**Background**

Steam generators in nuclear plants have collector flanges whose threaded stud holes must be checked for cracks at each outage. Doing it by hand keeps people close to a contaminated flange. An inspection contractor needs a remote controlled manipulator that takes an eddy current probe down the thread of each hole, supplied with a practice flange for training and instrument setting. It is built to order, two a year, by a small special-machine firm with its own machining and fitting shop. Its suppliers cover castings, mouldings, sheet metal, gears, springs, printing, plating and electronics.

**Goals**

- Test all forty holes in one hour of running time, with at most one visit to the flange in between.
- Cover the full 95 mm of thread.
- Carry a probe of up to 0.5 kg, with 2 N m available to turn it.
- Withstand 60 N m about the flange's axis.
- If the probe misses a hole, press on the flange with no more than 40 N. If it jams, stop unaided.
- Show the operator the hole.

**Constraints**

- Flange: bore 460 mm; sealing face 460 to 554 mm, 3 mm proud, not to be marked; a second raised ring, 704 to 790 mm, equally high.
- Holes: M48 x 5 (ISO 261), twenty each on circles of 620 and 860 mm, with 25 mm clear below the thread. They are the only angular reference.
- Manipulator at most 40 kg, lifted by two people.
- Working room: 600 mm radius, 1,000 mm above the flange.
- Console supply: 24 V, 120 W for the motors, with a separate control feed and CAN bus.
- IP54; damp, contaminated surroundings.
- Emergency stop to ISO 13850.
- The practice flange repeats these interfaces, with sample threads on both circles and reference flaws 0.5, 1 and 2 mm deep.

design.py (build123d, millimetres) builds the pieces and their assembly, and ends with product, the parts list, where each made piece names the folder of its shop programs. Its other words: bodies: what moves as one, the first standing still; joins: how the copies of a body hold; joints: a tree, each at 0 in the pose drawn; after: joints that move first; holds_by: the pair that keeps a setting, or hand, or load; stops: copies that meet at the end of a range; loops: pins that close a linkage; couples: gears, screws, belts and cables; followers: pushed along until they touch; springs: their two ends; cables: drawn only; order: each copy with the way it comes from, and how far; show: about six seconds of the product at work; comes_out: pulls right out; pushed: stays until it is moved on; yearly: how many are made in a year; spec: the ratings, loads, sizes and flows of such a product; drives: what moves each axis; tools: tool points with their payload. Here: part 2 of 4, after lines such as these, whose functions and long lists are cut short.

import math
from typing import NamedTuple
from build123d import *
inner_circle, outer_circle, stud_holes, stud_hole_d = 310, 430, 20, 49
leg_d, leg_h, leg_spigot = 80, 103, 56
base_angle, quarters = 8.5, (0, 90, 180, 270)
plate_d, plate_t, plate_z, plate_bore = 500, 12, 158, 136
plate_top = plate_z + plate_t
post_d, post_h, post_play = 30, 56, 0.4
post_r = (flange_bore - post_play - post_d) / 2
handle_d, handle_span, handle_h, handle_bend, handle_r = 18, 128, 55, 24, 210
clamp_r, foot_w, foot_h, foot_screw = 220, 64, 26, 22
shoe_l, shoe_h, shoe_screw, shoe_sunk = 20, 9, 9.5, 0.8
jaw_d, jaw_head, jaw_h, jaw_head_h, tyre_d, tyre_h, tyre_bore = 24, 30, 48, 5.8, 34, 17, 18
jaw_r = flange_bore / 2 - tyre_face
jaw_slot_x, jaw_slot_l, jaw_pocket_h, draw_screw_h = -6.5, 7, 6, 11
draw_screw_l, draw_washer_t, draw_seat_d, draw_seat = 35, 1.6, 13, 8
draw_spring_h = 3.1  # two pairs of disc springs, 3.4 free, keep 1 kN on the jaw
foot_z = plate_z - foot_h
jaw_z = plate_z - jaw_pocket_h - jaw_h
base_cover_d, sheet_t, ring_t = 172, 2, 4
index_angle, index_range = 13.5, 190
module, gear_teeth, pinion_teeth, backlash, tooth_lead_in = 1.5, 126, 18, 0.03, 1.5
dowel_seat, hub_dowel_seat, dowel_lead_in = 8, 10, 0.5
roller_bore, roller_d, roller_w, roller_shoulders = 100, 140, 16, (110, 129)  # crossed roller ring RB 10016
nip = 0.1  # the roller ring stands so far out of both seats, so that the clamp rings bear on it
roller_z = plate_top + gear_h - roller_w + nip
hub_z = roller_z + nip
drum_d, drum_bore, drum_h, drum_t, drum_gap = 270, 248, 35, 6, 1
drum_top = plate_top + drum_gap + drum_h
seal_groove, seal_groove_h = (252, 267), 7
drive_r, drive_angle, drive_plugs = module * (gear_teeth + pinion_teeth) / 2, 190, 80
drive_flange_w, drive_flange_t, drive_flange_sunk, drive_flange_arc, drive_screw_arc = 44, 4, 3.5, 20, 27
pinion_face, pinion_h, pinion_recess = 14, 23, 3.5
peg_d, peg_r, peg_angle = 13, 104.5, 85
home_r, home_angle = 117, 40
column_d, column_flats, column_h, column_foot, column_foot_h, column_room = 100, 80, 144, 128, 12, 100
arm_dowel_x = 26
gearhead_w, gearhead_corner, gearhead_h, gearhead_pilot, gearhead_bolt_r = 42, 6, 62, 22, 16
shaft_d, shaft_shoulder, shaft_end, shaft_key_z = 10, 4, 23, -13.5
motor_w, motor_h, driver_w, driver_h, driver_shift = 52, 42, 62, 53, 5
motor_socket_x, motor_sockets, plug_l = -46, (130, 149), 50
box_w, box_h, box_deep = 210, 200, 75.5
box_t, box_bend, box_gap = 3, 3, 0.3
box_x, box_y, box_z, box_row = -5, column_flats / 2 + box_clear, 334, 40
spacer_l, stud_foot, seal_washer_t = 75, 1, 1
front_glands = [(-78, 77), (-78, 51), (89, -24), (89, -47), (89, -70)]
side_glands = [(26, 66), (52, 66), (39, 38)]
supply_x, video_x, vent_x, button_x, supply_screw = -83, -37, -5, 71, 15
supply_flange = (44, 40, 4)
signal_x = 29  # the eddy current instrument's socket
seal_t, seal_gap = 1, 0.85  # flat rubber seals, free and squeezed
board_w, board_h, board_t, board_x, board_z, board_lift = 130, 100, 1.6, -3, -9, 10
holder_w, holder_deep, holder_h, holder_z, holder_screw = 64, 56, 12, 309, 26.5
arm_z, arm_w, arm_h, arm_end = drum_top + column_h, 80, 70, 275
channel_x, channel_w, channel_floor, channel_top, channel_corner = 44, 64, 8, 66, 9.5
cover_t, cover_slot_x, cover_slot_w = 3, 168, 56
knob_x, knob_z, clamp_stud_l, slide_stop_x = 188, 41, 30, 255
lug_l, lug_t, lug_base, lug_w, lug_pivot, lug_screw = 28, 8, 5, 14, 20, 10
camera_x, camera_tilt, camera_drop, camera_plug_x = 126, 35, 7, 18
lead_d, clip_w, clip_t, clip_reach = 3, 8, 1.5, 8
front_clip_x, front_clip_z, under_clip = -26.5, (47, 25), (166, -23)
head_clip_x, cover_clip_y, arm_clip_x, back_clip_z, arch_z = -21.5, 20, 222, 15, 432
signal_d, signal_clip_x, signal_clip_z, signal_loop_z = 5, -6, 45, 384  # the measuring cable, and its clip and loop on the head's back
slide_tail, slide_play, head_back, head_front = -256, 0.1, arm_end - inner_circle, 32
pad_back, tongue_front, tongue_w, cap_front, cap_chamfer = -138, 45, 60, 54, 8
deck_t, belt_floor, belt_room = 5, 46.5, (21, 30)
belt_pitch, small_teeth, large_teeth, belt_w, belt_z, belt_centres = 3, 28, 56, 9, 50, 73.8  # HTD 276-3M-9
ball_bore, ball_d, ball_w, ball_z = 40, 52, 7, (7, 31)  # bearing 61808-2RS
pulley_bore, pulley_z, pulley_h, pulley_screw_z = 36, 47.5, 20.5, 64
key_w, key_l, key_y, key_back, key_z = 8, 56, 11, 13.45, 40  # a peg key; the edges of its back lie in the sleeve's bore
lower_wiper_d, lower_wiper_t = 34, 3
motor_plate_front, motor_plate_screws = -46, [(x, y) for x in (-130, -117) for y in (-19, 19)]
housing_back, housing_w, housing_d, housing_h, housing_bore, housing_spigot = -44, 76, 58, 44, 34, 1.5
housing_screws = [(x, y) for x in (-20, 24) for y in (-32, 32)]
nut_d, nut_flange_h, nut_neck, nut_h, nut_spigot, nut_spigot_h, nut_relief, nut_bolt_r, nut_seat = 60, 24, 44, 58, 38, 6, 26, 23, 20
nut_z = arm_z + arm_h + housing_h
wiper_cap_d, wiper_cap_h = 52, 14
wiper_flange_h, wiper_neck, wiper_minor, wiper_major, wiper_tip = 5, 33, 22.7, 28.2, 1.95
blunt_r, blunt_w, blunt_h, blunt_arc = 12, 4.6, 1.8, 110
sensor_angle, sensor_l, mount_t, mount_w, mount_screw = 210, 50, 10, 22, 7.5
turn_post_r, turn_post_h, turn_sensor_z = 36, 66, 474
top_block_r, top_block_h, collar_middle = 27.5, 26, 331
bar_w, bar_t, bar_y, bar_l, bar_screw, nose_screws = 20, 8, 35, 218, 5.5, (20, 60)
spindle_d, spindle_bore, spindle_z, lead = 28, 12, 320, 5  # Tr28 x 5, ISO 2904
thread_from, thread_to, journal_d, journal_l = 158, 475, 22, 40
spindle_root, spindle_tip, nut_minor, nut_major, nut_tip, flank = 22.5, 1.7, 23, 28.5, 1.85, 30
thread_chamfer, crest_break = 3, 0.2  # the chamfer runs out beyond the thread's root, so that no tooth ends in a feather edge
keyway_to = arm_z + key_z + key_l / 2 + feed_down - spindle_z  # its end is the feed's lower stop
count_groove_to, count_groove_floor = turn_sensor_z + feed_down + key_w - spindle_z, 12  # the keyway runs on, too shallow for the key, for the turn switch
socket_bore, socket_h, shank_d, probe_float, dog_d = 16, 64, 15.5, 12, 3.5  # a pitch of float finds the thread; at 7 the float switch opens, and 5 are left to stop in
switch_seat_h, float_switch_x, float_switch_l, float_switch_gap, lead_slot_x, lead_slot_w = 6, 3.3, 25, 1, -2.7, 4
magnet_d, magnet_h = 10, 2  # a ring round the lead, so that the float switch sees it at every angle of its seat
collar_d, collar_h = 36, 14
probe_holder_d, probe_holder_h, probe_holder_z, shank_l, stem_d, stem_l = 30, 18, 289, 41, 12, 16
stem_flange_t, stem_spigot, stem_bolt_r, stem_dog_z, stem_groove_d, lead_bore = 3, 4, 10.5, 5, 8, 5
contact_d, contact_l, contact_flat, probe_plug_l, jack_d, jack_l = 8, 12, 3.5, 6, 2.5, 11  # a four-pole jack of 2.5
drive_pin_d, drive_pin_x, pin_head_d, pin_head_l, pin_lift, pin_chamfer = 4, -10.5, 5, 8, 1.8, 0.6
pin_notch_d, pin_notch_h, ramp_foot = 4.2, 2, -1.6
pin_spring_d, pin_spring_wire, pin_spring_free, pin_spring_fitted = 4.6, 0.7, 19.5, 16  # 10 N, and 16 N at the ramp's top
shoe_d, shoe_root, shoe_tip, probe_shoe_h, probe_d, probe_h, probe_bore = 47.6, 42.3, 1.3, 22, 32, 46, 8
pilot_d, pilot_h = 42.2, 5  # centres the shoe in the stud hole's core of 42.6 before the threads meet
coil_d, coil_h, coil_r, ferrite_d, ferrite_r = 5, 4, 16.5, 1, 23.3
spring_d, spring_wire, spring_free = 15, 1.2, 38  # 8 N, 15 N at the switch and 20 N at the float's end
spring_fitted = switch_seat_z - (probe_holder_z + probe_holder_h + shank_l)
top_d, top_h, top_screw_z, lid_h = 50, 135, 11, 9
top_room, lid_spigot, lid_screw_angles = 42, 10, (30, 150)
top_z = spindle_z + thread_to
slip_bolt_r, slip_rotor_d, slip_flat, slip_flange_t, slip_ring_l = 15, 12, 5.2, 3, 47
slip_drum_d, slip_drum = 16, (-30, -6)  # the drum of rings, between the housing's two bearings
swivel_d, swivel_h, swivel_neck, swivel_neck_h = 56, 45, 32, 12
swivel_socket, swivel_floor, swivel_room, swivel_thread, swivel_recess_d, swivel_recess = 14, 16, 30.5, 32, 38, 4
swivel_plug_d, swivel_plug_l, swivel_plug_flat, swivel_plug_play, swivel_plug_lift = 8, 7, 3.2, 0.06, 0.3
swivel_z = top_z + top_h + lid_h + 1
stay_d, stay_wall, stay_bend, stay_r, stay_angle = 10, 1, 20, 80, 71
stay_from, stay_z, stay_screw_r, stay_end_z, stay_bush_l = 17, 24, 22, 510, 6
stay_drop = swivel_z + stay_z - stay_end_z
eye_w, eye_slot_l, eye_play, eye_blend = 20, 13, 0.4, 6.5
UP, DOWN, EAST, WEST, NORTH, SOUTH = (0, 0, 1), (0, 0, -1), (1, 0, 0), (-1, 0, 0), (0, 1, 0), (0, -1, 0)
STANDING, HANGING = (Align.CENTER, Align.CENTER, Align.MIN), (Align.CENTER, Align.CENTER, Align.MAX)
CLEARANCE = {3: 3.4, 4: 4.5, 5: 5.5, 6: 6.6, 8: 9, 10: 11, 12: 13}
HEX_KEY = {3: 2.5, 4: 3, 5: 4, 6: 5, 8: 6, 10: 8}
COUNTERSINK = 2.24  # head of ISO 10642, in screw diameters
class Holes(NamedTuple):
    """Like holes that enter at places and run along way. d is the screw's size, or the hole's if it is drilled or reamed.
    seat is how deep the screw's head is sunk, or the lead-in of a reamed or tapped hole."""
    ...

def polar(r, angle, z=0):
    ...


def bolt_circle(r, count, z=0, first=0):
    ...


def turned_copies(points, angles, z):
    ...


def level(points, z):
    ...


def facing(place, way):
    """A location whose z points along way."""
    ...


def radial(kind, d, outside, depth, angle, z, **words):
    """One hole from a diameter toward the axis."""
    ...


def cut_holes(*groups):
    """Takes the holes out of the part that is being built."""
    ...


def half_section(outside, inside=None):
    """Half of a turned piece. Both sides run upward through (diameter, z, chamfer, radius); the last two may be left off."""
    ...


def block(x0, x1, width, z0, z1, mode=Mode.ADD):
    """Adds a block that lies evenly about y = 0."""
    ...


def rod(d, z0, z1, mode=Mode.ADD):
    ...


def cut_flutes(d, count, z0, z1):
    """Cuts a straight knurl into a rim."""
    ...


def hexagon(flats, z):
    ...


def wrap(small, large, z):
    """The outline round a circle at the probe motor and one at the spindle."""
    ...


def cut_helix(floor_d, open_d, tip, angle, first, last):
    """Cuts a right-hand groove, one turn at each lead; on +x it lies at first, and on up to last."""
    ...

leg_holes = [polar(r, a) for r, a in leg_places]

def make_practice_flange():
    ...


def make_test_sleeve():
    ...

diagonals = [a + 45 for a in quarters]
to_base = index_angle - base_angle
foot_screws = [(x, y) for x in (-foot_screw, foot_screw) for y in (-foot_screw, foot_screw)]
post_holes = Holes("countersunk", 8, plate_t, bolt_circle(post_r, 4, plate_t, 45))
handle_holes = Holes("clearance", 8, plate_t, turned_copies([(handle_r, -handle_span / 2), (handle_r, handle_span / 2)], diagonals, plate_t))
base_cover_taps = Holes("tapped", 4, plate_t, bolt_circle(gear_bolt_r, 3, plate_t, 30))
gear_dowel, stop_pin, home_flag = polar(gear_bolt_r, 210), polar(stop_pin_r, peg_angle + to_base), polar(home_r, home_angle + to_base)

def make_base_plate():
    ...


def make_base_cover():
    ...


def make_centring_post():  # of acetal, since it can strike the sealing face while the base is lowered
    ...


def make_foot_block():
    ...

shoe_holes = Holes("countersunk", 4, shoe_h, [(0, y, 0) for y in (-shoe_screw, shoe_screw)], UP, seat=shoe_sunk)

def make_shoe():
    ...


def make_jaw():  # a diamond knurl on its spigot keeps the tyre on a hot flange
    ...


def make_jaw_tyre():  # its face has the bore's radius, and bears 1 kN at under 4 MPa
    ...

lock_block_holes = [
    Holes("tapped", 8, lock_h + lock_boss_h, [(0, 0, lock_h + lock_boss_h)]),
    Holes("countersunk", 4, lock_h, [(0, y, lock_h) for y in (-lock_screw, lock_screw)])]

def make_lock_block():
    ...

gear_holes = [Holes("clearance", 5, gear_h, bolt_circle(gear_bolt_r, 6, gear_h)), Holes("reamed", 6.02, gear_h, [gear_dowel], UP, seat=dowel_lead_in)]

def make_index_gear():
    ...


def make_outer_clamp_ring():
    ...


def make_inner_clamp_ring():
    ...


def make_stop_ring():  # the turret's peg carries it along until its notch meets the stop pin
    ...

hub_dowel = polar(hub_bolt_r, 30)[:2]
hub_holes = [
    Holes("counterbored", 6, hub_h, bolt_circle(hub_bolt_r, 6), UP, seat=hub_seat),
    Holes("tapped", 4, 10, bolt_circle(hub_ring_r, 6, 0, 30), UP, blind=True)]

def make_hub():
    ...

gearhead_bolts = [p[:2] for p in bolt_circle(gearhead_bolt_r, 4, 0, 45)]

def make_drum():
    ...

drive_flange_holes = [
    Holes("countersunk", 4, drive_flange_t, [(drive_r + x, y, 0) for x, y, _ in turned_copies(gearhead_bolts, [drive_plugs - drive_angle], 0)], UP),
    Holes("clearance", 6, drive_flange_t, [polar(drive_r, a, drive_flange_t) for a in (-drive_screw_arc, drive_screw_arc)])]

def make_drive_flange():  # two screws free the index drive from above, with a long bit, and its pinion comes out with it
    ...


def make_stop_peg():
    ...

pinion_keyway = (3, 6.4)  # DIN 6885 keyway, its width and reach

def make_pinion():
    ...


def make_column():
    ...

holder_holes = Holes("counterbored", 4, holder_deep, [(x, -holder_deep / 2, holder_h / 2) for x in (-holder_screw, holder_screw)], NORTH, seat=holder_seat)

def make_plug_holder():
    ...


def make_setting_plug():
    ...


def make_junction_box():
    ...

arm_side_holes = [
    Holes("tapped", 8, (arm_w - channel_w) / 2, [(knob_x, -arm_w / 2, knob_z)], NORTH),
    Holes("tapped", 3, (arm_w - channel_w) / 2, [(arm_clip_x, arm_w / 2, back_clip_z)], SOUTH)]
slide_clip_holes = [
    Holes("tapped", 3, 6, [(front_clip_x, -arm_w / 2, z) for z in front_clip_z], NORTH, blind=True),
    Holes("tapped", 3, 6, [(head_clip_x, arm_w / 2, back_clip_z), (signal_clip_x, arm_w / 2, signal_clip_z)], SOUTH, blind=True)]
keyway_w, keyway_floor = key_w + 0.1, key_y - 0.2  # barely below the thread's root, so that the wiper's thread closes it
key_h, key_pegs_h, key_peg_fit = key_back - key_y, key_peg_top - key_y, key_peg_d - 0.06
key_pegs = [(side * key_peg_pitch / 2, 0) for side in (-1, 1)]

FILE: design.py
def make_drive_key():  # bronze on stainless; its flank spans nine teeth of the spindle, or four times the thread's relief
    with BuildPart() as key:
        with BuildSketch():
            SlotOverall(key_l, key_w)
        extrude(amount=key_h)
        with Locations(*key_pegs):
            Cylinder(key_peg_fit / 2, key_pegs_h, align=STANDING)
    return key.part


def make_lower_wiper():  # it turns with the spindle, and its tongue closes the keyway above the probe
    with BuildPart() as wiper:
        with BuildSketch():
            Circle(lower_wiper_d / 2)
            Circle((spindle_d - 1) / 2, mode=Mode.SUBTRACT)
            with Locations((0, keyway_floor)):
                Rectangle(keyway_w, spindle_d / 2 - keyway_floor, align=(Align.CENTER, Align.MIN))
        extrude(amount=lower_wiper_t)
    return wiper.part


spacer_h = ball_z[1] - ball_z[0] - ball_w
bearing_spacer_section = ([(ball_d - 0.1, 0, 0.3), (ball_d - 0.1, spacer_h, 0.3)], [(ball_d - 4, 0), (ball_d - 4, spacer_h)])


def make_bearing_spacer():
    with BuildPart() as spacer:
        revolve(half_section(*bearing_spacer_section), Axis.Z)
    return spacer.part


motor_plate_holes = Holes("clearance", 4, deck_t, [(x - belt_centres, y, deck_t) for x, y in gearhead_bolts])
tension_slot = 2


def make_motor_plate():
    with BuildPart() as plate:
        with BuildSketch():
            with Locations((pad_back, 0)):
                RectangleRounded(motor_plate_front - pad_back, cover_slot_w, 3, align=(Align.MIN, Align.CENTER))
            with Locations((-belt_centres, 0)):
                Circle(gearhead_pilot / 2, mode=Mode.SUBTRACT)
            with Locations(*motor_plate_screws):
                SlotCenterToCenter(tension_slot, CLEARANCE[4], mode=Mode.SUBTRACT)
        extrude(amount=deck_t)
        cut_holes(motor_plate_holes)
    return plate.part


nut_bolts = [p[:2] for p in bolt_circle(nut_bolt_r, 4, 0, sensor_angle + 45)]
housing_pilot = 2 * belt_room[1] - 0.1
housing_holes = [
    Holes("counterbored", 4, housing_h + housing_spigot, level(nut_bolts, -housing_spigot), UP, seat=nut_seat + housing_spigot),
    Holes("clearance", 4, deck_t, level(housing_screws, 0), UP),
    Holes("countersunk", 3, deck_t, turned_copies([(turn_post_r, -mount_screw), (turn_post_r, mount_screw)], [sensor_angle], 0), UP)]


def make_nut_housing():
    with BuildPart() as housing:
        with BuildSketch(), Locations((housing_back, 0)):
            RectangleRounded(head_front - housing_back, housing_w, 4, align=(Align.MIN, Align.CENTER))
        extrude(amount=deck_t)
        rod(housing_d, deck_t, housing_h)
        rod(housing_pilot, -housing_spigot, 0)
        rod(housing_bore, -housing_spigot, housing_h, Mode.SUBTRACT)
        cut_holes(*housing_holes)
    return housing.part


nut_top = nut_h + nut_spigot_h
feed_nut_section = (
    [(housing_bore - 0.05, -3, 0.5), (housing_bore - 0.05, 0), (nut_d, 0, 0.5), (nut_d, nut_flange_h, 1), (nut_neck, nut_flange_h), (nut_neck, nut_h, 0.3),
     (nut_spigot - 0.05, nut_h), (nut_spigot - 0.05, nut_top, 0.5)],
    [(30, -3), (30, nut_relief), (nut_minor, nut_relief, thread_chamfer), (nut_minor, nut_top, thread_chamfer)])
feed_nut_holes = [
    Holes("tapped", 4, 13, level(nut_bolts, 0), UP, blind=True),
    radial("drilled", 9, nut_d, nut_d / 2, sensor_angle, turn_sensor_z - nut_z)]
nut_groove = (spindle_z + lead / 2 - nut_z) % lead


def make_feed_nut():
    with BuildPart() as nut:
        revolve(half_section(*feed_nut_section), Axis.Z)
        cut_helix(nut_major, nut_minor - 0.6, nut_tip, flank, nut_groove + 3 * lead, nut_top + lead)
        cut_holes(*feed_nut_holes)
    return nut.part


wiper_screw_angles, wiper_lock_angle, wiper_seat_h = (135, 225), 60, nut_spigot_h + wiper_flange_h
wiper_cap_holes = [radial("tapped", 4, wiper_cap_d, 8, a, nut_spigot_h / 2 + 0.5) for a in wiper_screw_angles]
wiper_lock_hole = radial("tapped", 3, wiper_cap_d, 8, wiper_lock_angle, nut_spigot_h + wiper_flange_h / 2)


def make_wiper_cap():  # the eye at its back keeps the stay from turning
    with BuildPart() as cap:
        with BuildSketch() as outline:
            Circle(wiper_cap_d / 2)
            with Locations((stay_r / 2, 0)):
                SlotCenterToCenter(stay_r, eye_w)
            fillet([v for v in outline.vertices() if abs(abs(v.Y) - eye_w / 2) < 0.01 and v.X < wiper_cap_d / 2], eye_blend)
            with Locations((stay_r, 0)):
                SlotOverall(eye_slot_l, stay_d + eye_play, mode=Mode.SUBTRACT)
        extrude(amount=wiper_cap_h)
        chamfer(cap.faces().sort_by(Axis.Z)[-1].edges(), 1)
        rod(nut_spigot, 0, wiper_seat_h, Mode.SUBTRACT)
        Cone(nut_spigot / 2 + 0.5, nut_spigot / 2, 0.5, align=STANDING, mode=Mode.SUBTRACT)
        rod(wiper_neck, 0, wiper_cap_h, Mode.SUBTRACT)
        cut_holes(*wiper_cap_holes, wiper_lock_hole)
    return cap.part


wiper_h, wiper_fit = wiper_cap_h - nut_spigot_h, nut_spigot - 0.2
wiper_section = (
    [(wiper_fit, 0), (wiper_fit, wiper_flange_h, 0.3), (wiper_neck - 0.2, wiper_flange_h), (wiper_neck - 0.2, wiper_h, 0.3)],
    [(wiper_minor, 0), (wiper_minor, wiper_h)])
wiper_groove = (nut_groove - nut_top) % lead


def blunt_start(z, side):
    """Where the wiper's tooth thins out into its face at z, and is milled away, so that no sliver breaks off into the nut."""
    start = (z - wiper_groove - lead / 2) / lead * 360 + side * blunt_arc / 2
    with BuildSketch(Plane.XY.offset(z)) as outline:
        SlotArc(Edge.make_circle(blunt_r, start_angle=-blunt_arc / 2, end_angle=blunt_arc / 2), blunt_w, rotation=start)
    return outline.sketch


# Its Tr28 x 5 fills the spindle's groove within 0.1, and crosses the keyway at every angle, 0.55 from its floor.
# It is screwed down onto the nut, and a set screw in the cap locks it there.
def make_wiper():
    with BuildPart() as wiper:
        revolve(half_section(*wiper_section), Axis.Z)
        cut_helix(wiper_major, wiper_minor - 0.6, wiper_tip, flank, wiper_groove - 2 * lead, wiper_h + lead)
        for z, side in ((0, -1), (wiper_h, 1)):
            extrude(blunt_start(z, side), blunt_h, (0, 0, -side), mode=Mode.SUBTRACT)
    return wiper.part


turn_post_z = arm_z + arm_h + deck_t
turn_post_tap = Holes("tapped", 8, mount_t, [(mount_t / 2, 0, turn_sensor_z - turn_post_z)], WEST, pitch=1)
turn_post_holes = Holes("tapped", 3, 9, [(0, y, 0) for y in (-mount_screw, mount_screw)], UP, blind=True)


def make_sensor_post():
    with BuildPart() as post:
        Box(mount_t, mount_w, turn_post_h, align=STANDING)
        cut_holes(turn_post_tap, turn_post_holes)
    return post.part


top_block_z = arm_z - top_block_h
top_block_tap = Holes("tapped", 8, mount_t, [(mount_t / 2, 0, collar_middle - top_block_z)], WEST, pitch=1)
top_block_holes = Holes("clearance", 3, top_block_h, [(0, y, 0) for y in (-mount_screw, mount_screw)], UP)


def make_sensor_block():
    with BuildPart() as mount:
        Box(mount_t, mount_w, top_block_h, align=STANDING)
        cut_holes(top_block_tap, top_block_holes)
    return mount.part


# ---------------------------------------------------------------- spindle and probe

spindle_l, thread_relief = thread_to + journal_l, 10
spindle_section = (
    [(spindle_d, 0, 1), (spindle_d, thread_from - thread_relief), (journal_d, thread_from - thread_relief), (journal_d, thread_from), (spindle_d, thread_from + thread_chamfer),
     (spindle_d, thread_to, 2.5), (journal_d - 0.03, thread_to), (journal_d - 0.03, spindle_l, 0.5)],
    [(socket_bore, 0, 0.5), (socket_bore, socket_h), (spindle_bore, socket_h), (spindle_bore, spindle_l, 1)])
dog_holes = [radial("tapped", 5, spindle_d, 7, a, collar_middle - spindle_z) for a in (0, 180)]


def make_spindle():
    with BuildPart() as spindle:
        revolve(half_section(*spindle_section), Axis.Z)
        cut_helix(spindle_root, spindle_d + 0.6, spindle_tip, flank, thread_from - 3, thread_to + lead)
        for end, floor in ((count_groove_to, count_groove_floor), (keyway_to, keyway_floor)):
            with BuildSketch(Plane.XZ.offset(-floor)), Locations((0, (end - keyway_w) / 2)):
                SlotOverall(end + keyway_w, keyway_w, rotation=90)
            extrude(amount=-spindle_d / 2, mode=Mode.SUBTRACT)
        cut_holes(*dog_holes)
    return spindle.part


collar_section = ([(collar_d, 0, 1), (collar_d, collar_h, 1)], [(spindle_d + 0.05, 0), (spindle_d + 0.05, collar_h, 0.5)])
collar_holes = [radial("drilled", 5.1, collar_d, 5, a, collar_h / 2) for a in (0, 180)]


def make_stop_collar():
    with BuildPart() as collar:
        revolve(half_section(*collar_section), Axis.Z)
        cut_holes(*collar_holes)
    return collar.part


holder_top = probe_holder_h + shank_l
probe_holder_section = (
    [(probe_holder_d, 0, 1), (probe_holder_d, probe_holder_h, 1), (shank_d, probe_holder_h), (shank_d, holder_top, 0.5)],
    [(stem_d, 0, 0.5), (stem_d, stem_l), (contact_d, stem_l), (contact_d, stem_l + contact_l), (lead_bore, stem_l + contact_l),
     (lead_bore, holder_top - magnet_h), (magnet_d + 0.1, holder_top - magnet_h), (magnet_d + 0.1, holder_top, 0.5)])
probe_screw_hole = radial("tapped", 5, probe_holder_d, 10, 0, stem_dog_z)
contact_screw_z = stem_l + contact_l / 2
contact_screw_hole = radial("tapped", 3, shank_d, 4.5, 90, contact_screw_z)
pin_notch = Holes("drilled", pin_notch_d, pin_notch_h, [(drive_pin_x, 0, 0)], UP, blind=True)
dog_slot_z, dog_slot_floor, dog_slot_w = collar_middle - probe_holder_z - probe_float / 2, 5, 4


# The probe's sprung drive pin stands in a notch of its face. Going in, a ramp of 45 degrees drives the pin, and lets it go at 0.25 to 0.4 N m (under 70 N in the thread):
# a jammed probe then stands still while the spindle comes on, and the float switch opens within 1.4 turns.
# Coming out, the notch's upright wall drives the pin with all that the clutch gives
def make_probe_holder():
    with BuildPart() as holder:
        revolve(half_section(*probe_holder_section), Axis.Z)
        for side in (-1, 1):
            with BuildSketch(Plane.YZ.offset(side * dog_slot_floor)), Locations((0, dog_slot_z)):
                SlotOverall(probe_float + dog_d, dog_slot_w, rotation=90)
            extrude(amount=side * shank_d / 2, mode=Mode.SUBTRACT)
        with BuildSketch(Plane.YZ):
            Polygon((ramp_foot - pin_notch_h, 0), (ramp_foot + pin_notch_h, 0), (ramp_foot, pin_notch_h), align=None)
        extrude(amount=-probe_holder_d / 2, mode=Mode.SUBTRACT)
        cut_holes(probe_screw_hole, contact_screw_hole, pin_notch)
    return holder.part


drive_pin_section = (
    [(pin_head_d - 0.15, -pin_head_l), (pin_head_d - 0.15, 0), (drive_pin_d - 0.1, 0), (drive_pin_d - 0.1, stem_flange_t + pin_lift, pin_chamfer)],)


def make_drive_pin():  # its head keeps it captive under the stem's flange
    with BuildPart() as pin:
        revolve(half_section(*drive_pin_section), Axis.Z)
    return pin.part


def make_drive_pin_spring():
    with BuildPart() as spring:
        rod(pin_spring_d, 0, pin_spring_fitted)
        rod(pin_spring_d - 2 * pin_spring_wire, 0, pin_spring_fitted, Mode.SUBTRACT)
    return spring.part


def make_float_spring():
    with BuildPart() as spring:
        rod(spring_d, 0, spring_fitted)
        rod(spring_d - 2 * spring_wire, 0, spring_fitted, Mode.SUBTRACT)
    return spring.part


switch_seat_d = socket_bore - 0.1
float_switch_tap = Holes("tapped", 5, switch_seat_h, [(float_switch_x, 0, switch_seat_h)], pitch=0.5)


def make_switch_seat():  # the float spring holds it on the spindle's shoulder; the coils' lead slips into its slot
    with BuildPart() as seat:
        with BuildSketch():
            Circle(switch_seat_d / 2)
            SlotArc(Edge.make_line((-switch_seat_d, 0), (lead_slot_x, 0)), lead_slot_w, mode=Mode.SUBTRACT)
        extrude(amount=switch_seat_h)
        cut_holes(float_switch_tap)
    return seat.part


stem_top, stem_fit, stem_groove = stem_l - 0.5, stem_d - 0.06, (stem_dog_z - dog_d / 2 - 0.25, stem_dog_z + dog_d / 2 + 0.05)
stem_section = (
    [(probe_bore - 0.04, -stem_flange_t - stem_spigot, 0.5), (probe_bore - 0.04, -stem_flange_t), (probe_holder_d, -stem_flange_t, 0.3), (probe_holder_d, 0, 0.3),
     (stem_fit, 0), (stem_fit, stem_top, 0.5)],
    [(lead_bore, -stem_flange_t - stem_spigot), (lead_bore, stem_top - probe_plug_l), (contact_d, stem_top - probe_plug_l), (contact_d, stem_top)])
stem_screw_holes = Holes("countersunk", 3, stem_flange_t, bolt_circle(stem_bolt_r, 3), seat=0.2)
stem_pin_hole = Holes("reamed", drive_pin_d, stem_flange_t, [(drive_pin_x, 0, 0)])


def make_probe_stem():  # it can turn in the holder, whose dog screw stands in its groove
    with BuildPart() as stem:
        revolve(half_section(*stem_section), Axis.Z)
        with BuildSketch(Plane.XY.offset(stem_groove[0])):
            Circle(stem_d / 2)
            Circle(stem_groove_d / 2, mode=Mode.SUBTRACT)
        extrude(amount=stem_groove[1] - stem_groove[0], mode=Mode.SUBTRACT)
        cut_holes(stem_screw_holes, stem_pin_hole)
    return stem.part


probe_floor, shoe_top, shoe_chamfer = 6, pilot_h + probe_shoe_h, 2.5
probe_section = (
    [(pilot_d, 0, 1.5), (pilot_d, pilot_h), (shoe_d, pilot_h, shoe_chamfer), (shoe_d, shoe_top, shoe_chamfer), (probe_d, shoe_top), (probe_d, probe_h, 1)],
    [(0, 0), (0, probe_floor), (probe_bore, probe_floor), (probe_bore, probe_h, 0.5)])
coil_places = [(a, pilot_h + lead + side * lead / 4) for a, side in ((0, 1), (180, -1))]  # both on the crest of the first full turn
shoe_groove = coil_places[0][1] - 3.5 * lead
coil_seats = [radial("drilled", coil_d, shoe_d, shoe_d / 2 - coil_r, a, z, blind=True) for a, z in coil_places]
coil_lead_holes = [radial("drilled", 3, 2 * coil_r, coil_r - 3, a, z) for a, z in coil_places]
probe_taps = Holes("tapped", 3, 11, bolt_circle(stem_bolt_r, 3, probe_h), blind=True)
drive_pin_hole = Holes("drilled", pin_head_d, pin_head_l + pin_spring_fitted, [(drive_pin_x, 0, probe_h)], blind=True)


def make_probe():  # its shoe copies M48 x 5, with 0.2 of play a side
    with BuildPart() as probe:
        revolve(half_section(*probe_section), Axis.Z)
        cut_helix(shoe_root, shoe_d + 0.4, shoe_tip, 60, shoe_groove, shoe_top + lead)
        cut_holes(*coil_seats, *coil_lead_holes, probe_taps, drive_pin_hole)
    return probe.part


top_sleeve_section = (
    [(top_d, 0, 1), (top_d, top_h, 1)],
    [(journal_d, 0, 0.5), (journal_d, journal_l + 2), (top_room, journal_l + 2), (top_room, top_h, 0.5)])
top_screw_angles = (270, 0)
top_sleeve_holes = [radial("tapped", 5, top_d, 15, a, top_screw_z) for a in top_screw_angles]
lid_screw_holes = [radial("countersunk", 3, top_d, (top_d - top_room) / 2 + 0.5, a, top_h - lid_spigot / 2, seat=0.3) for a in lid_screw_angles]


def make_top_sleeve():
    with BuildPart() as sleeve:
        revolve(half_section(*top_sleeve_section), Axis.Z)
        cut_holes(*top_sleeve_holes, *lid_screw_holes)
    return sleeve.part


lid_fit = top_room - 0.06
sleeve_lid_section = (
    [(lid_fit, -lid_spigot, 1), (lid_fit, 0), (top_d, 0, 1), (top_d, lid_h, 1)],
    [(slip_rotor_d + 1, -lid_spigot), (slip_rotor_d + 1, lid_h)])
slip_ring_taps = Holes("tapped", 3, 7, bolt_circle(slip_bolt_r, 3, -lid_spigot, 90), UP, blind=True)
lid_taps = [radial("tapped", 3, lid_fit, 8, a, -lid_spigot / 2, blind=True) for a in lid_screw_angles]


def make_sleeve_lid():  # it goes straight in, so that the lead below it is not wound up
    with BuildPart() as lid:
        revolve(half_section(*sleeve_lid_section), Axis.Z)
        cut_holes(slip_ring_taps, *lid_taps)
    return lid.part


cover_z, cover_thread_l, swivel_way = swivel_h - swivel_recess, 7, 10
swivel_cap_section = (
    [(swivel_neck, 0, 0.5), (swivel_neck, swivel_neck_h), (swivel_d, swivel_neck_h, 0, 4), (swivel_d, swivel_h, 0, 5)],
    [(slip_rotor_d, 0, 0.5), (slip_rotor_d, swivel_socket), (swivel_way, swivel_socket), (swivel_way, swivel_floor), (swivel_room, swivel_floor), (swivel_room, cover_z),
     (swivel_recess_d, cover_z), (swivel_recess_d, swivel_h, 0.5)])
cover_tap = Holes("tapped", swivel_thread, cover_thread_l + 2.5, [(0, 0, cover_z)], pitch=1.5)
swivel_screw_hole = radial("tapped", 4, swivel_neck, 11, 0, swivel_neck_h / 2)
stay_seat = radial("drilled", stay_d + 0.1, swivel_d, swivel_d / 2 - stay_from, 0, stay_z, blind=True)
stay_way = radial("drilled", stay_d - 2 * stay_wall, 2 * stay_from, 3, 0, stay_z)
stay_screw_hole = Holes("tapped", 4, stay_z - swivel_neck_h - stay_d / 2 + 1, [(stay_screw_r, 0, swivel_neck_h)], UP)


def make_swivel_cap():  # stay, cap and plug each go straight in, and only the cover is turned, so that no lead is wound up
    with BuildPart() as cap:
        revolve(half_section(*swivel_cap_section), Axis.Z)
        cut_holes(cover_tap, swivel_screw_hole, stay_seat, stay_way, stay_screw_hole)
    return cap.part


def make_stay():  # it takes the slip ring's drag of 0.02 N m with 0.25 N at the eye
    with BuildPart() as stay:
        with BuildLine(Plane.XZ):
            FilletPolyline((stay_from, 0), (stay_r, 0), (stay_r, -stay_drop), radius=stay_bend)
        with BuildSketch(Plane.YZ.offset(stay_from)):
            Circle(stay_d / 2)
            Circle(stay_d / 2 - stay_wall, mode=Mode.SUBTRACT)
        sweep()
    return stay.part


# ---------------------------------------------------------------- bought parts

def make_turned(outside, inside=None):
    with BuildPart() as part:
        revolve(half_section(outside, inside), Axis.Z)
    return part.part


def make_ring(bore, d, h):
    return make_turned([(d, 0), (d, h)], [(bore, 0), (bore, h)])


def make_screw(kind, d, length):
    """Socket screws: ISO4762 cap, ISO7380 button, ISO10642 countersunk, ISO4026 set, ISO4028 dog point."""
    shank, cap = [(d, -length, 0.1 * d)], {3: 5.5, 4: 7, 5: 8.5, 6: 10, 8: 13, 10: 16}[d]
    outside, key, deep = {
        "ISO4762": (shank + [(d, 0), (cap, 0), (cap, d, 0.1 * d)], HEX_KEY[d], 0.55 * d),
        "ISO7380": (shank + [(d, 0), (1.9 * d, 0), (1.9 * d, 0.08 * d), (1.6 * d, 0.3 * d), (0.9 * d, 0.55 * d)], 0.62 * d, 0.33 * d),
        "ISO10642": (shank + [(d, -0.62 * d), (COUNTERSINK * d, 0)], 0.62 * d, 0.38 * d),
        "ISO4026": (shank + [(d, 0)], d / 2, d / 2),
        "ISO4028": ([(dog_d, -length), (dog_d, 2.7 - length), (d, 2.7 - length), (d, 0)], d / 2, d / 2)}[kind]
    with BuildPart() as screw:
        revolve(half_section(outside), Axis.Z)
        extrude(hexagon(key, outside[-1][1]), -deep, mode=Mode.SUBTRACT)
    return screw.part


def make_dowel(d, length):
    return make_turned([(d, 0, d / 10), (d, length, d / 10)])


def make_nut(d, flats, h):
    with BuildPart() as nut:
        extrude(hexagon(flats, 0), h)
        rod(d, 0, h, Mode.SUBTRACT)
    return nut.part


def make_lock_nut():
    with BuildPart() as nut:
        extrude(hexagon(8, 0), 4.7)
        revolve(half_section([(7.5, 4.7), (6.4, 6.2)]), Axis.Z)
        rod(5, 0, 6.2, Mode.SUBTRACT)
    return nut.part


def make_key(width, height, length):
    with BuildPart() as key:
        with BuildSketch(Plane.YZ):
            SlotOverall(length, width, rotation=90)
        extrude(amount=height)
    return key.part


def make_handle():
    rise, half = handle_h - handle_d / 2, handle_span / 2
    with BuildPart() as handle:
        with BuildLine(Plane.YZ):
            FilletPolyline((-half, 0), (-half, rise), (half, rise), (half, 0), radius=handle_bend)
        with BuildSketch(), Locations((0, -half)):
            Circle(handle_d / 2)
        sweep()
        cut_holes(Holes("drilled", 8, 16, [(0, y, 0) for y in (-half, half)], UP))
    return handle.part


def make_draw_screw():  # fingers give 1.2 N m, which is 1 kN on the jaw
    with BuildPart() as screw:
        revolve(half_section([(6, -draw_screw_l, 0.6), (6, 0), (12, 0), (12, 10), (24, 10, 0.5), (24, 15, 0.5)]), Axis.Z)
        cut_flutes(24, 24, 10, 15)
    return screw.part


def make_lock_knob():
    return make_turned([(14, 0), (17, 18), (29, 21, 0, 1), (29, 28, 0, 3)], [(8, 0), (8, 12), (0, 12), (0, 28)])


def make_clamp_knob():
    with BuildPart() as knob:
        revolve(half_section([(16, 12), (16, 17), (30, 17, 1), (30, 28, 0, 3)], [(8, 12), (8, 28, 1)]), Axis.Z)
        cut_flutes(30, 24, 17, 28)
    return knob.part


def make_star_knob():
    with BuildPart() as knob:
        revolve(half_section([(30, 0), (30, 27), (62, 32), (62, 42, 0, 3)]), Axis.Z)
        with PolarLocations(34, 4, 45):
            Cylinder(15, 42, align=STANDING, mode=Mode.SUBTRACT)
        rod(12, -95, 0)
    return knob.part


def make_grip():
    with BuildPart() as grip:
        with BuildSketch(Plane.XZ):
            with Locations((0, 27)):
                Ellipse(15, 22)
            Rectangle(16, 12, align=(Align.CENTER, Align.MIN))
            Rectangle(8, 8, align=(Align.CENTER, Align.MAX))
            split(bisect_by=Plane.YZ)
        revolve(axis=Axis.Z)
    return grip.part


def make_v_ring():
    top, seat = drum_gap + seal_groove_h, seal_groove[0]
    return make_turned([(seat + 13, 0), (seat + 13, 0.6), (seat + 4, 3.4), (seat + 9, 4), (seat + 10, top)], [(seat + 11, 0), (seat, 3), (seat, top)])


def make_gearhead():
    with BuildPart() as gearhead:
        for z0, z1, inset in ((0, 12, 0), (12, 13, 0.5), (13, gearhead_h, 0)):
            with BuildSketch(Plane.XY.offset(z0)) as case:
                Rectangle(gearhead_w - 2 * inset, gearhead_w - 2 * inset)
                chamfer(case.vertices(), gearhead_corner)
            extrude(amount=z1 - z0)
        rod(gearhead_pilot - 0.02, -2, 0)
        rod(14.1, -2, 20, Mode.SUBTRACT)
        cut_holes(Holes("drilled", 4, 9, level(gearhead_bolts, 0), UP))
    return gearhead.part


def make_gearhead_shaft():
    with BuildPart() as shaft:
        revolve(half_section([(shaft_d - 0.01, -shaft_end, 0.5), (shaft_d - 0.01, -shaft_shoulder), (14, -shaft_shoulder), (14, 20)]), Axis.Z)
        with BuildSketch(Plane.YZ.offset(3.2)), Locations((0, shaft_key_z)):
            SlotOverall(14, 3, rotation=90)
        extrude(amount=3, mode=Mode.SUBTRACT)
        rod(4, -shaft_end, 11 - shaft_end, Mode.SUBTRACT)
    return shaft.part


def make_servo_motor():
    driver_z = gearhead_h + motor_h
    with BuildPart() as motor:
        with BuildSketch(Plane.XY.offset(gearhead_h)) as stator:
            Rectangle(motor_w, motor_w)
            chamfer(stator.vertices(), 5)
        extrude(amount=motor_h)
        with BuildSketch(Plane.XY.offset(driver_z)), Locations((-driver_shift, 0)):
            RectangleRounded(driver_w, driver_w, 5)
            with GridLocations(9, driver_w, 5, 2):
                Rectangle(3, 4, mode=Mode.SUBTRACT)
        extrude(amount=driver_h)
        block(motor_socket_x, -driver_w / 2, 24, motor_sockets[0] - 18, driver_z + driver_h)
        with Locations((9, 0, driver_z + driver_h)):
            Cylinder(15, 8, align=STANDING)
        with Locations(*[facing((motor_socket_x, 0, z), WEST) for z in motor_sockets]):
            Cylinder(6, 9, align=STANDING)
    return motor.part


def make_motor_plug():
    with BuildPart() as plug:
        revolve(half_section(
            [(17, 0, 1), (17, 12, 1), (14, 12), (14, 15), (16, 15), (16, 36), (14, 37), (14, 39), (17, 39), (17, 46), (10, plug_l)], [(12, 0), (12, 9), (0, 9), (0, plug_l)]), Axis.Z)
        cut_flutes(17, 18, 0, 12)
    return plug.part


def make_small_plug():
    return make_turned([(8, -7), (8, 0), (10, 0), (10, 14), (6, 20)])


def make_cable_clip(bore):
    with BuildPart() as clip:
        with BuildSketch(Plane.YZ):
            with Locations((-clip_reach, 0)):
                Rectangle(clip_reach + clip_w / 2, clip_t, align=(Align.MIN, Align.MIN))
            with Locations((-clip_reach, clip_t + bore / 2)):
                Circle(bore / 2 + 1)
                Circle(bore / 2 - 0.05, mode=Mode.SUBTRACT)
        extrude(amount=clip_w / 2, both=True)
        rod(CLEARANCE[3], 0, clip_t, Mode.SUBTRACT)
    return clip.part


def pulley_d(teeth):
    return teeth * belt_pitch / math.pi - 0.76


def pulley_outline(teeth, z):
    with BuildSketch(Plane.XY.offset(z)) as outline:
        Circle(pulley_d(teeth) / 2)
        with PolarLocations(pulley_d(teeth) / 2 - 0.3, teeth):
            Circle(0.95, mode=Mode.SUBTRACT)
    return outline.sketch


def make_large_pulley():
    with BuildPart() as pulley:
        rod(57, 0, 1.5)
        extrude(pulley_outline(large_teeth, 1.5), 11)
        rod(48, 12.5, pulley_h)
        rod(pulley_bore + 0.02, 0, pulley_h, Mode.SUBTRACT)
        cut_holes(radial("drilled", 4, 48, 7, 0, pulley_screw_z - pulley_z))
    return pulley.part


def make_clutch_hub():
    with BuildPart() as hub:
        revolve(half_section(
            [(23, -33, 1), (23, -26.5), (16, -26.5), (16, -13), (24, -13), (24, -10), (20, -10), (20, -shaft_shoulder)],
            [(13, -33), (13, -shaft_end - 0.5), (shaft_d, -shaft_end - 0.5), (shaft_d, -shaft_shoulder)]), Axis.Z)
        block(0, pinion_keyway[1], pinion_keyway[0], -shaft_end - 0.5, 0, Mode.SUBTRACT)
    return hub.part


def make_clutch_pulley():
    with BuildPart() as pulley:
        extrude(pulley_outline(small_teeth, -26.5), 12)
        rod(31, -14.5, -13)
        rod(16, -26.5, -13, Mode.SUBTRACT)
    return pulley.part


def make_belt():
    small, large = pulley_d(small_teeth) / 2, pulley_d(large_teeth) / 2
    with BuildPart() as belt:
        extrude(wrap(small + 1.2, large + 1.2, 0), belt_w, UP)
        extrude(wrap(small, large, 0), belt_w, UP, mode=Mode.SUBTRACT)
    return belt.part


def make_deck_seal():  # closes the belt's room in front of the motor plate
    with BuildPart() as seal:
        block(motor_plate_front - 1, housing_back, cover_slot_w, 0, deck_t)
    return seal.part


def make_slip_ring_housing():
    with BuildPart() as housing:
        revolve(half_section(
            [(22, -slip_ring_l, 1), (22, -slip_flange_t), (38, -slip_flange_t), (38, 0)],
            [(8, -slip_ring_l), (8, 8 - slip_ring_l), (0, 8 - slip_ring_l), (0, slip_drum[0]), (slip_drum_d + 0.1, slip_drum[0]), (slip_drum_d + 0.1, slip_drum[1] + 0.1),
             (slip_rotor_d + 0.1, slip_drum[1] + 0.1), (slip_rotor_d + 0.1, 0)]), Axis.Z)
        cut_holes(Holes("clearance", 3, slip_flange_t, level([p[:2] for p in slip_ring_taps.places], 0)))
    return housing.part


def keyed_outline(play, z):
    """The slip ring's upper socket, or the spigot of its plug: a circle with a flat."""
    with BuildSketch(Plane.XY.offset(z)) as outline:
        Circle((swivel_plug_d - play) / 2)
        with Locations((play / 2 - swivel_plug_flat, 0)):
            Rectangle(swivel_plug_d, swivel_plug_d, align=(Align.MAX, Align.CENTER), mode=Mode.SUBTRACT)
    return outline.sketch


def make_slip_ring_shaft():
    seat = lid_spigot + lid_h + 1
    with BuildPart() as shaft:
        revolve(half_section([*[(slip_drum_d, z) for z in slip_drum], (slip_rotor_d - 0.02, slip_drum[1]), (slip_rotor_d - 0.02, seat + swivel_socket, 0.5)]), Axis.Z)
        block(slip_flat, slip_rotor_d, slip_rotor_d, seat + 3, seat + swivel_neck_h - 3, Mode.SUBTRACT)
        extrude(keyed_outline(0, seat + swivel_socket), -swivel_plug_l, mode=Mode.SUBTRACT)
    return shaft.part


def make_swivel_plug():  # it slips into its socket by hand; the flat clocks it, and the cover over its back keeps it in
    with BuildPart() as plug:
        extrude(keyed_outline(swivel_plug_play, swivel_socket), -swivel_plug_l)
        chamfer(plug.faces().sort_by(Axis.Z)[0].edges(), 0.5)
        revolve(half_section([(9, swivel_socket), (9, cover_z - cover_thread_l - swivel_plug_lift, 1)]), Axis.Z)
        with Locations(facing((0, 0, stay_z), EAST)):
            Cylinder(4, 12, align=STANDING)
    return plug.part


def make_swivel_cover():
    with BuildPart() as cover:
        revolve(half_section([(swivel_thread, -cover_thread_l, 0.8), (swivel_thread, 0), (swivel_recess_d - 1, 0), (swivel_recess_d - 1, swivel_recess, 0.5)]), Axis.Z)
        extrude(hexagon(8, swivel_recess), -5, mode=Mode.SUBTRACT)
    return cover.part


def make_stay_bush():
    grip = stay_d - 2 * stay_wall + 0.3
    return make_turned([(stay_d - 2, -stay_bush_l), (stay_d, 0), (grip, 0), (grip, 8, 0.5)], [(signal_d, -stay_bush_l), (signal_d, 8)])

# The bobbin is pressed onto a shoulder under the shoe's thread, and the ferrite ends 0.7 short of the stud hole's root; the barbs are left plain
def make_coil():
    return make_turned([(coil_d + 0.1, 0, 0.3), (coil_d + 0.1, coil_h), (ferrite_d, coil_h), (ferrite_d, ferrite_r - coil_r, 0.3)])


def make_potting():  # poured over the coil against a split ring of the shoe's thread, it makes the tooth whole and buries the ferrite
    coil = facing((coil_r, 0, 0), EAST) * make_coil()
    with BuildPart() as potting:
        rod(shoe_d, -lead, lead)
        cut_helix(shoe_root, shoe_d + 0.4, shoe_tip, 60, -1.5 * lead, 1.5 * lead)
        with BuildSketch(Plane.YZ.offset(coil_r + coil_h)):
            Circle(coil_d / 2)
        extrude(amount=lead, mode=Mode.INTERSECT)
        add(coil, mode=Mode.SUBTRACT)
    return potting.part


def make_probe_plug():
    return make_turned([(contact_d - 0.06, -probe_plug_l, 0.5), (contact_d - 0.06, 0), (jack_d, 0), (jack_d, jack_l, 0.5)])


def make_probe_socket():
    with BuildPart() as socket:
        revolve(half_section([(contact_d - 0.06, 0), (contact_d - 0.06, contact_l, 0.5)], [(jack_d + 0.1, 0), (jack_d + 0.1, jack_l), (0, jack_l), (0, contact_l)]), Axis.Z)
        with Locations((0, contact_flat, 0)):
            Box(contact_d, 1, contact_l, align=(Align.CENTER, Align.MIN, Align.MIN), mode=Mode.SUBTRACT)
    return socket.part


def make_video_socket():
    with BuildPart() as socket:
        revolve(half_section([(20, -10), (20, 0), (34, 0), (34, 4, 1), (30, 4), (30, 6), (34, 6, 1), (34, 17), (26, 21)]), Axis.Z)
        cut_flutes(34, 20, 6, 21)
        with Locations((4, -22, 2)):
            Torus(10, 0.8)  # the loop of the cap's cord
    return socket.part


def make_camera():
    with BuildPart() as camera:
        revolve(half_section([(44, 0, 2), (44, 58), (48, 61), (48, 86, 1.5)], [(0, 0), (0, 82), (40, 82), (40, 86)]), Axis.Z)
        cut_holes(Holes("drilled", 3, 7, [(x - camera_drop, 0, 0) for x in (-lug_screw, lug_screw)], UP), radial("drilled", 8, 44, 8, 0, camera_plug_x))
    return camera.part


def make_gland():
    with BuildPart() as gland:
        revolve(half_section([(12, -8), (12, 5.5), (16.7, 5.5), (16.7, 16.5), (12, 22)]), Axis.Z)
        extrude(hexagon(15, 0), 3.5)
        rod(6.5, -8, 22, Mode.SUBTRACT)
    return gland.part


def make_corner_seal():
    with BuildPart() as seal:
        with BuildSketch(Plane.XZ):
            Polygon((0, 0), (-8, 0), (0, -8), align=None)
        extrude(amount=box_deep - box_t, dir=NORTH)
    return seal.part


def make_socket_gasket():
    with BuildPart() as gasket:
        with BuildSketch():
            RectangleRounded(*supply_flange)
            Circle(10.1, mode=Mode.SUBTRACT)
        extrude(amount=seal_t)
        cut_holes(Holes("clearance", 3, 2, [(0, y, 0) for y in (-supply_screw, supply_screw)], UP))
    return gasket.part


def make_supply_socket():
    with BuildPart() as socket:
        with BuildSketch(Plane.XY.offset(seal_gap)):
            RectangleRounded(*supply_flange)
        extrude(amount=5 - seal_gap)
        with BuildSketch(Plane.XZ) as hood:
            Polygon((-20, 5), (22, 5), (22, 24), (-8, 33), (-20, 27), align=None)
            fillet(hood.vertices().sort_by(Axis.X)[-2:].sort_by(Axis.Y)[-1], 10)
            with Locations((-20, 24)):
                RectangleRounded(12, 32, 4, rotation=-20)
        extrude(amount=14, both=True)
        rod(20, -8, seal_gap)
        cut_holes(Holes("drilled", 3, 6, [(0, y, 0) for y in (-supply_screw, supply_screw)], UP))
    return socket.part


# ---------------------------------------------------------------- places

TURRET, BASE = Rot(0, 0, index_angle), Rot(0, 0, base_angle)
FLIP = Rot(180, 0, 0)
CLAMPS = [BASE * Rot(0, 0, a) * Pos(clamp_r, 0, 0) for a in quarters]
HUB = TURRET * Pos(0, 0, hub_z)
DRIVE_FLANGE = TURRET * Rot(0, 0, drive_angle) * Pos(0, 0, drum_top - drive_flange_sunk)
DRIVE = TURRET * Pos(polar(drive_r, drive_angle, drum_top - drive_flange_sunk + drive_flange_t))
PINION = DRIVE * Rot(0, 0, drive_angle + 180 + (drive_angle + to_base) * gear_teeth / pinion_teeth + 180 / pinion_teeth)
INDEX_MOTOR = DRIVE * Rot(0, 0, drive_plugs)
BOX = TURRET * Pos(box_x, box_y, box_z)
BOX_TOP = BOX * Pos(0, box_row, box_h / 2)
BOX_CORNERS = [BOX * Pos(x * (box_w / 2 - box_t), box_t, z * (box_h / 2 - box_t)) * Rot(0, a, 0) for a, (x, z) in zip(quarters, ((1, 1), (1, -1), (-1, -1), (-1, 1)))]
BOARD = BOX * Pos(board_x, box_t + board_lift, board_z) * Location(Plane((0, 0, 0), x_dir=WEST, z_dir=NORTH))
LID = BOX * Pos(0, box_t + stud_foot + spacer_l + box_t, 0) * Rot(90, 0, 0)
GLAND_SEATS = [BOX * facing((x, 0, z), SOUTH) for x, z in front_glands] + [BOX * facing((box_w / 2, y, z), EAST) for y, z in side_glands]
GLANDS = [seat * Pos(0, 0, seal_gap) for seat in GLAND_SEATS]
VIDEO, VENT, SIGNAL, BUTTON = [BOX_TOP * Pos(x, 0, seal_gap) for x in (video_x, vent_x, signal_x, button_x)]
HOLDER = TURRET * Pos(0, -(column_flats + holder_deep) / 2, holder_z)
ARM = TURRET * Pos(0, 0, arm_z)
KNOB = ARM * facing((knob_x, -(channel_w - slide_play) / 2, knob_z), SOUTH)
PIVOT = ARM * Pos(camera_x, 0, -lug_pivot)
PIVOT_ENDS = [PIVOT * facing((0, -lug_t / 2, 0), SOUTH), PIVOT * facing((0, 1.5 * lug_t, 0), NORTH)]
LUGS = [ARM * Pos(camera_x, lug_t, 0) * FLIP, PIVOT * Rot(0, camera_tilt - 90, 0) * Pos(0, 0, -lug_pivot)]
CAMERA = PIVOT * Rot(0, 90 + camera_tilt, 0) * Pos(camera_drop, 0, lug_pivot)
AXIS = TURRET * Pos(inner_circle, 0, 0)
HEAD = AXIS * Pos(0, 0, arm_z)
DECK = HEAD * Pos(0, 0, arm_h)
PROBE_MOTOR = DECK * Pos(-belt_centres, 0, deck_t)
SENSORS = AXIS * Rot(0, 0, sensor_angle)
BARS = [AXIS * Rot(0, 0, a) * Pos(0, -bar_y, arm_z - bar_l) for a in (0, 180)]
STEM = AXIS * Pos(0, 0, probe_holder_z)
PROBE = STEM * Pos(0, 0, -stem_flange_t - probe_h)
FLOAT_SWITCH = STEM * Pos(float_switch_x, 0, holder_top + probe_float + float_switch_gap)
COILS = [PROBE * Rot(0, 0, a) * Pos(0, 0, z) for a, z in coil_places]
SLEEVE_LID = AXIS * Pos(0, 0, top_z + top_h)
SLIP_RING = SLEEVE_LID * Pos(0, 0, -lid_spigot)
LEAD_PLUG = SLIP_RING * Pos(0, 0, -slip_ring_l) * FLIP
STAY = AXIS * Rot(0, 0, stay_angle)
SWIVEL, WIPER_CAP = STAY * Pos(0, 0, swivel_z), STAY * Pos(0, 0, nut_z + nut_h)
DRIVE_PIN = PROBE * Pos(drive_pin_x, 0, probe_h)
# A clip stands on its face along z, and the leads run through it along x, from the switches toward the box.
FRONT_CLIPS = [HEAD * Location(Plane(place, x_dir=DOWN, z_dir=SOUTH)) for place in slide_clip_holes[0].places]
PAIR_CLIPS = [
    HEAD * Location(Plane((head_clip_x, cover_clip_y, 0), x_dir=NORTH, z_dir=DOWN)), HEAD * Location(Plane(slide_clip_holes[1].places[0], x_dir=UP, z_dir=NORTH)),
    ARM * Location(Plane(arm_side_holes[1].places[0], x_dir=DOWN, z_dir=NORTH)), ARM * Location(Plane((*under_clip, 0), x_dir=WEST, z_dir=DOWN))]
SIGNAL_CLIP = HEAD * Location(Plane(slide_clip_holes[1].places[1], x_dir=UP, z_dir=NORTH))
DRAW_SEATS = [c * facing((foot_w / 2 - draw_seat, 0, foot_z + draw_screw_h), EAST) for c in CLAMPS]
lock_tip, turn_sensor_r, top_sensor_r = jaw_z + jaw_h + jaw_head_h, spindle_d / 2 + 1, collar_d / 2 + 1
home_sensor_z, home_sensor_l = plate_top + 7.5, 50


def in_holes(frame, holes, sunk=0):
    """Where the screws of these holes stand, their heads sunk so far."""
    return [frame * facing(Vector(p) + Vector(h.way) * (h.seat + sunk), -Vector(h.way)) for h in (holes if isinstance(holes, list) else [holes]) for p in h.places]


def on_box_wall(points, lift=0):
    return [BOX * facing((x, box_t + lift, z), NORTH) for x, z in points]


def screws(kind, d, length, places):
    screw = make_screw(kind, d, length)
    return [place * screw for place in places]


def each(places, piece):
    return [place * piece for place in places]


if __name__ == "__main__":
    assembly = Compound(children=[
        TURRET * Pos(0, 0, leg_h) * make_practice_flange(),  # Practice flange-1
        *each([TURRET * Pos(p) for p in leg_holes], make_test_sleeve()),  # Test sleeve
        BASE * Pos(0, 0, plate_z) * make_base_plate(),  # Base plate-1
        *each([BASE * Pos(p) for p in bolt_circle(post_r, 4, plate_z - post_h, 45)], make_centring_post()),  # Centring post
        *screws("ISO10642", 8, 25, in_holes(BASE * Pos(0, 0, plate_z), post_holes)),  # Post screw
        *each([BASE * Rot(0, 0, a) * Pos(handle_r, 0, plate_top) for a in diagonals], make_handle()),  # Handle
        *screws("ISO4762", 8, 25, [BASE * Pos(x, y, plate_z) * FLIP for x, y, _ in handle_holes.places]),  # Handle screw
        *each([c * Pos(0, 0, foot_z) for c in CLAMPS], make_foot_block()),  # Foot block
        *screws("ISO4762", 6, 35, [c * Pos(x, y, foot_z) * FLIP for c in CLAMPS for x, y in foot_screws]),  # Foot screw
        *each([c * Pos(foot_screw, 0, foot_z - shoe_h) for c in CLAMPS], make_shoe()),  # Shoe
        *screws("ISO10642", 4, 16, [p for c in CLAMPS for p in in_holes(c * Pos(foot_screw, 0, foot_z - shoe_h), shoe_holes)]),  # Shoe screw
        *each([c * Pos(jaw_r - clamp_r, 0, jaw_z) for c in CLAMPS], make_jaw()),  # Jaw
        *each([c * Pos(jaw_r - clamp_r, 0, jaw_z) for c in CLAMPS], make_jaw_tyre()),  # Jaw tyre
        *each(DRAW_SEATS, make_ring(6.4, 12, draw_washer_t)),  # Draw washer
        *each([s * Pos(0, 0, draw_washer_t) for s in DRAW_SEATS], make_ring(6.2, 12.5, draw_spring_h)),  # Draw spring
        *each([s * Pos(0, 0, draw_washer_t + draw_spring_h) for s in DRAW_SEATS], make_draw_screw()),  # Draw screw
        *each([c * Pos(0, 0, plate_top) for c in CLAMPS], make_lock_block()),  # Lock block
        *screws("ISO10642", 4, 20, [p for c in CLAMPS for p in in_holes(c * Pos(0, 0, plate_top), lock_block_holes[1])]),  # Lock block screw
        *each([c * Pos(0, 0, lock_tip) for c in CLAMPS], make_dowel(8, 52)),  # Lock stud
        *each([c * Pos(0, 0, lock_tip + 40) for c in CLAMPS], make_lock_knob()),  # Lock knob
        BASE * Pos(0, 0, plate_z - sheet_t) * make_base_cover(),  # Base cover-1
        *screws("ISO4762", 4, 10, [BASE * Pos(x, y, plate_z - sheet_t) * FLIP for x, y, _ in base_cover_taps.places]),  # Base cover screw
        BASE * Pos(gear_dowel) * Pos(0, 0, plate_top - dowel_seat) * make_dowel(6, 20),  # Gear dowel-1
        BASE * Pos(stop_pin) * Pos(0, 0, plate_top - dowel_seat) * make_dowel(6, dowel_seat + ring_t),  # Stop pin-1
        BASE * Pos(home_flag) * Pos(0, 0, plate_top) * make_screw("ISO4762", 6, 10),  # Home flag-1
        BASE * Pos(0, 0, plate_top) * make_index_gear(),  # Index gear-1
        Pos(0, 0, roller_z) * make_ring(120.1, roller_d, roller_w),  # Index bearing outer ring-1
        BASE * Pos(0, 0, roller_z + roller_w) * make_outer_clamp_ring(),  # Outer clamp ring-1
        *screws("ISO7380", 5, 35, in_holes(BASE * Pos(0, 0, plate_top), gear_holes[0], -ring_t - nip)),  # Gear screw
        TURRET * Rot(0, 0, peg_angle) * Pos(0, 0, plate_top) * make_stop_ring(),  # Stop ring-1

        Pos(0, 0, roller_z) * make_ring(roller_bore, 120, roller_w),  # Index bearing inner ring-1
        HUB * make_hub(),  # Hub-1
        TURRET * Pos(0, 0, roller_z - ring_t) * make_inner_clamp_ring(),  # Inner clamp ring-1
        *screws("ISO4762", 4, 12, in_holes(HUB, hub_holes[1], -ring_t - nip)),  # Clamp ring screw
        TURRET * Pos(*hub_dowel, drum_top - drum_t - hub_dowel_seat) * make_dowel(6, 24),  # Hub dowel-1
        TURRET * Pos(0, 0, drum_top - drum_h) * make_drum(),  # Drum-1
        Pos(0, 0, plate_top) * make_v_ring(),  # V-ring-1
        TURRET * Pos(polar(peg_r, peg_angle, drum_top - drum_h)) * make_stop_peg(),  # Stop peg-1
        TURRET * Pos(polar(peg_r, peg_angle, drum_top)) * make_screw("ISO10642", 6, 25),  # Peg screw-1
        TURRET * Pos(polar(home_r, home_angle, home_sensor_z)) * make_dowel(12, home_sensor_l),  # Home switch-1
        TURRET * Pos(polar(home_r, home_angle, drum_top)) * make_nut(12, 18, 6),  # Home switch nut-1
        DRIVE_FLANGE * make_drive_flange(),  # Drive flange-1
        *screws("ISO7380", 6, 12, in_holes(DRIVE_FLANGE, drive_flange_holes[1])),  # Drive flange screw
        INDEX_MOTOR * make_gearhead(),  # Index gearhead-1
        INDEX_MOTOR * make_servo_motor(),  # Index motor-1
        *screws("ISO10642", 4, 12, in_holes(DRIVE_FLANGE, drive_flange_holes[0])),  # Index drive screw
        PINION * make_gearhead_shaft(),  # Index shaft-1
        PINION * Pos(0, 0, -shaft_shoulder - pinion_h) * make_pinion(),  # Pinion-1
        *each([m * Pos(3.2, 0, shaft_key_z) for m in (PINION, PROBE_MOTOR)], make_key(3, 3, 14)),  # Shaft key
        *each([m * Pos(0, 0, -shaft_end - 1.5) for m in (PINION, PROBE_MOTOR)], make_ring(4.3, 12, 1)),  # Shaft washer
        *screws("ISO7380", 4, 10, [m * Pos(0, 0, -shaft_end - 1.5) * FLIP for m in (PINION, PROBE_MOTOR)]),  # Shaft screw
        *each([m * facing((motor_socket_x, 0, z), WEST) for m in (INDEX_MOTOR, PROBE_MOTOR) for z in motor_sockets], make_motor_plug()),  # Motor plug
        TURRET * Pos(0, 0, drum_top) * make_column(),  # Column-1
        *screws("ISO4762", 6, 40, in_holes(HUB, hub_holes[0])),  # Column screw
        *each([ARM * Pos(x, 0, -14) for x in (-arm_dowel_x, arm_dowel_x)], make_dowel(8, 24)),  # Arm dowel
        HOLDER * make_plug_holder(),  # Plug holder-1
        *screws("ISO4762", 4, 25, in_holes(HOLDER, holder_holes)),  # Plug holder screw
        HOLDER * Pos(0, 0, holder_h) * make_setting_plug(),  # Setting plug-1

        BOX * make_junction_box(),  # Junction box-1
        *each(BOX_CORNERS, make_corner_seal()),  # Corner seal
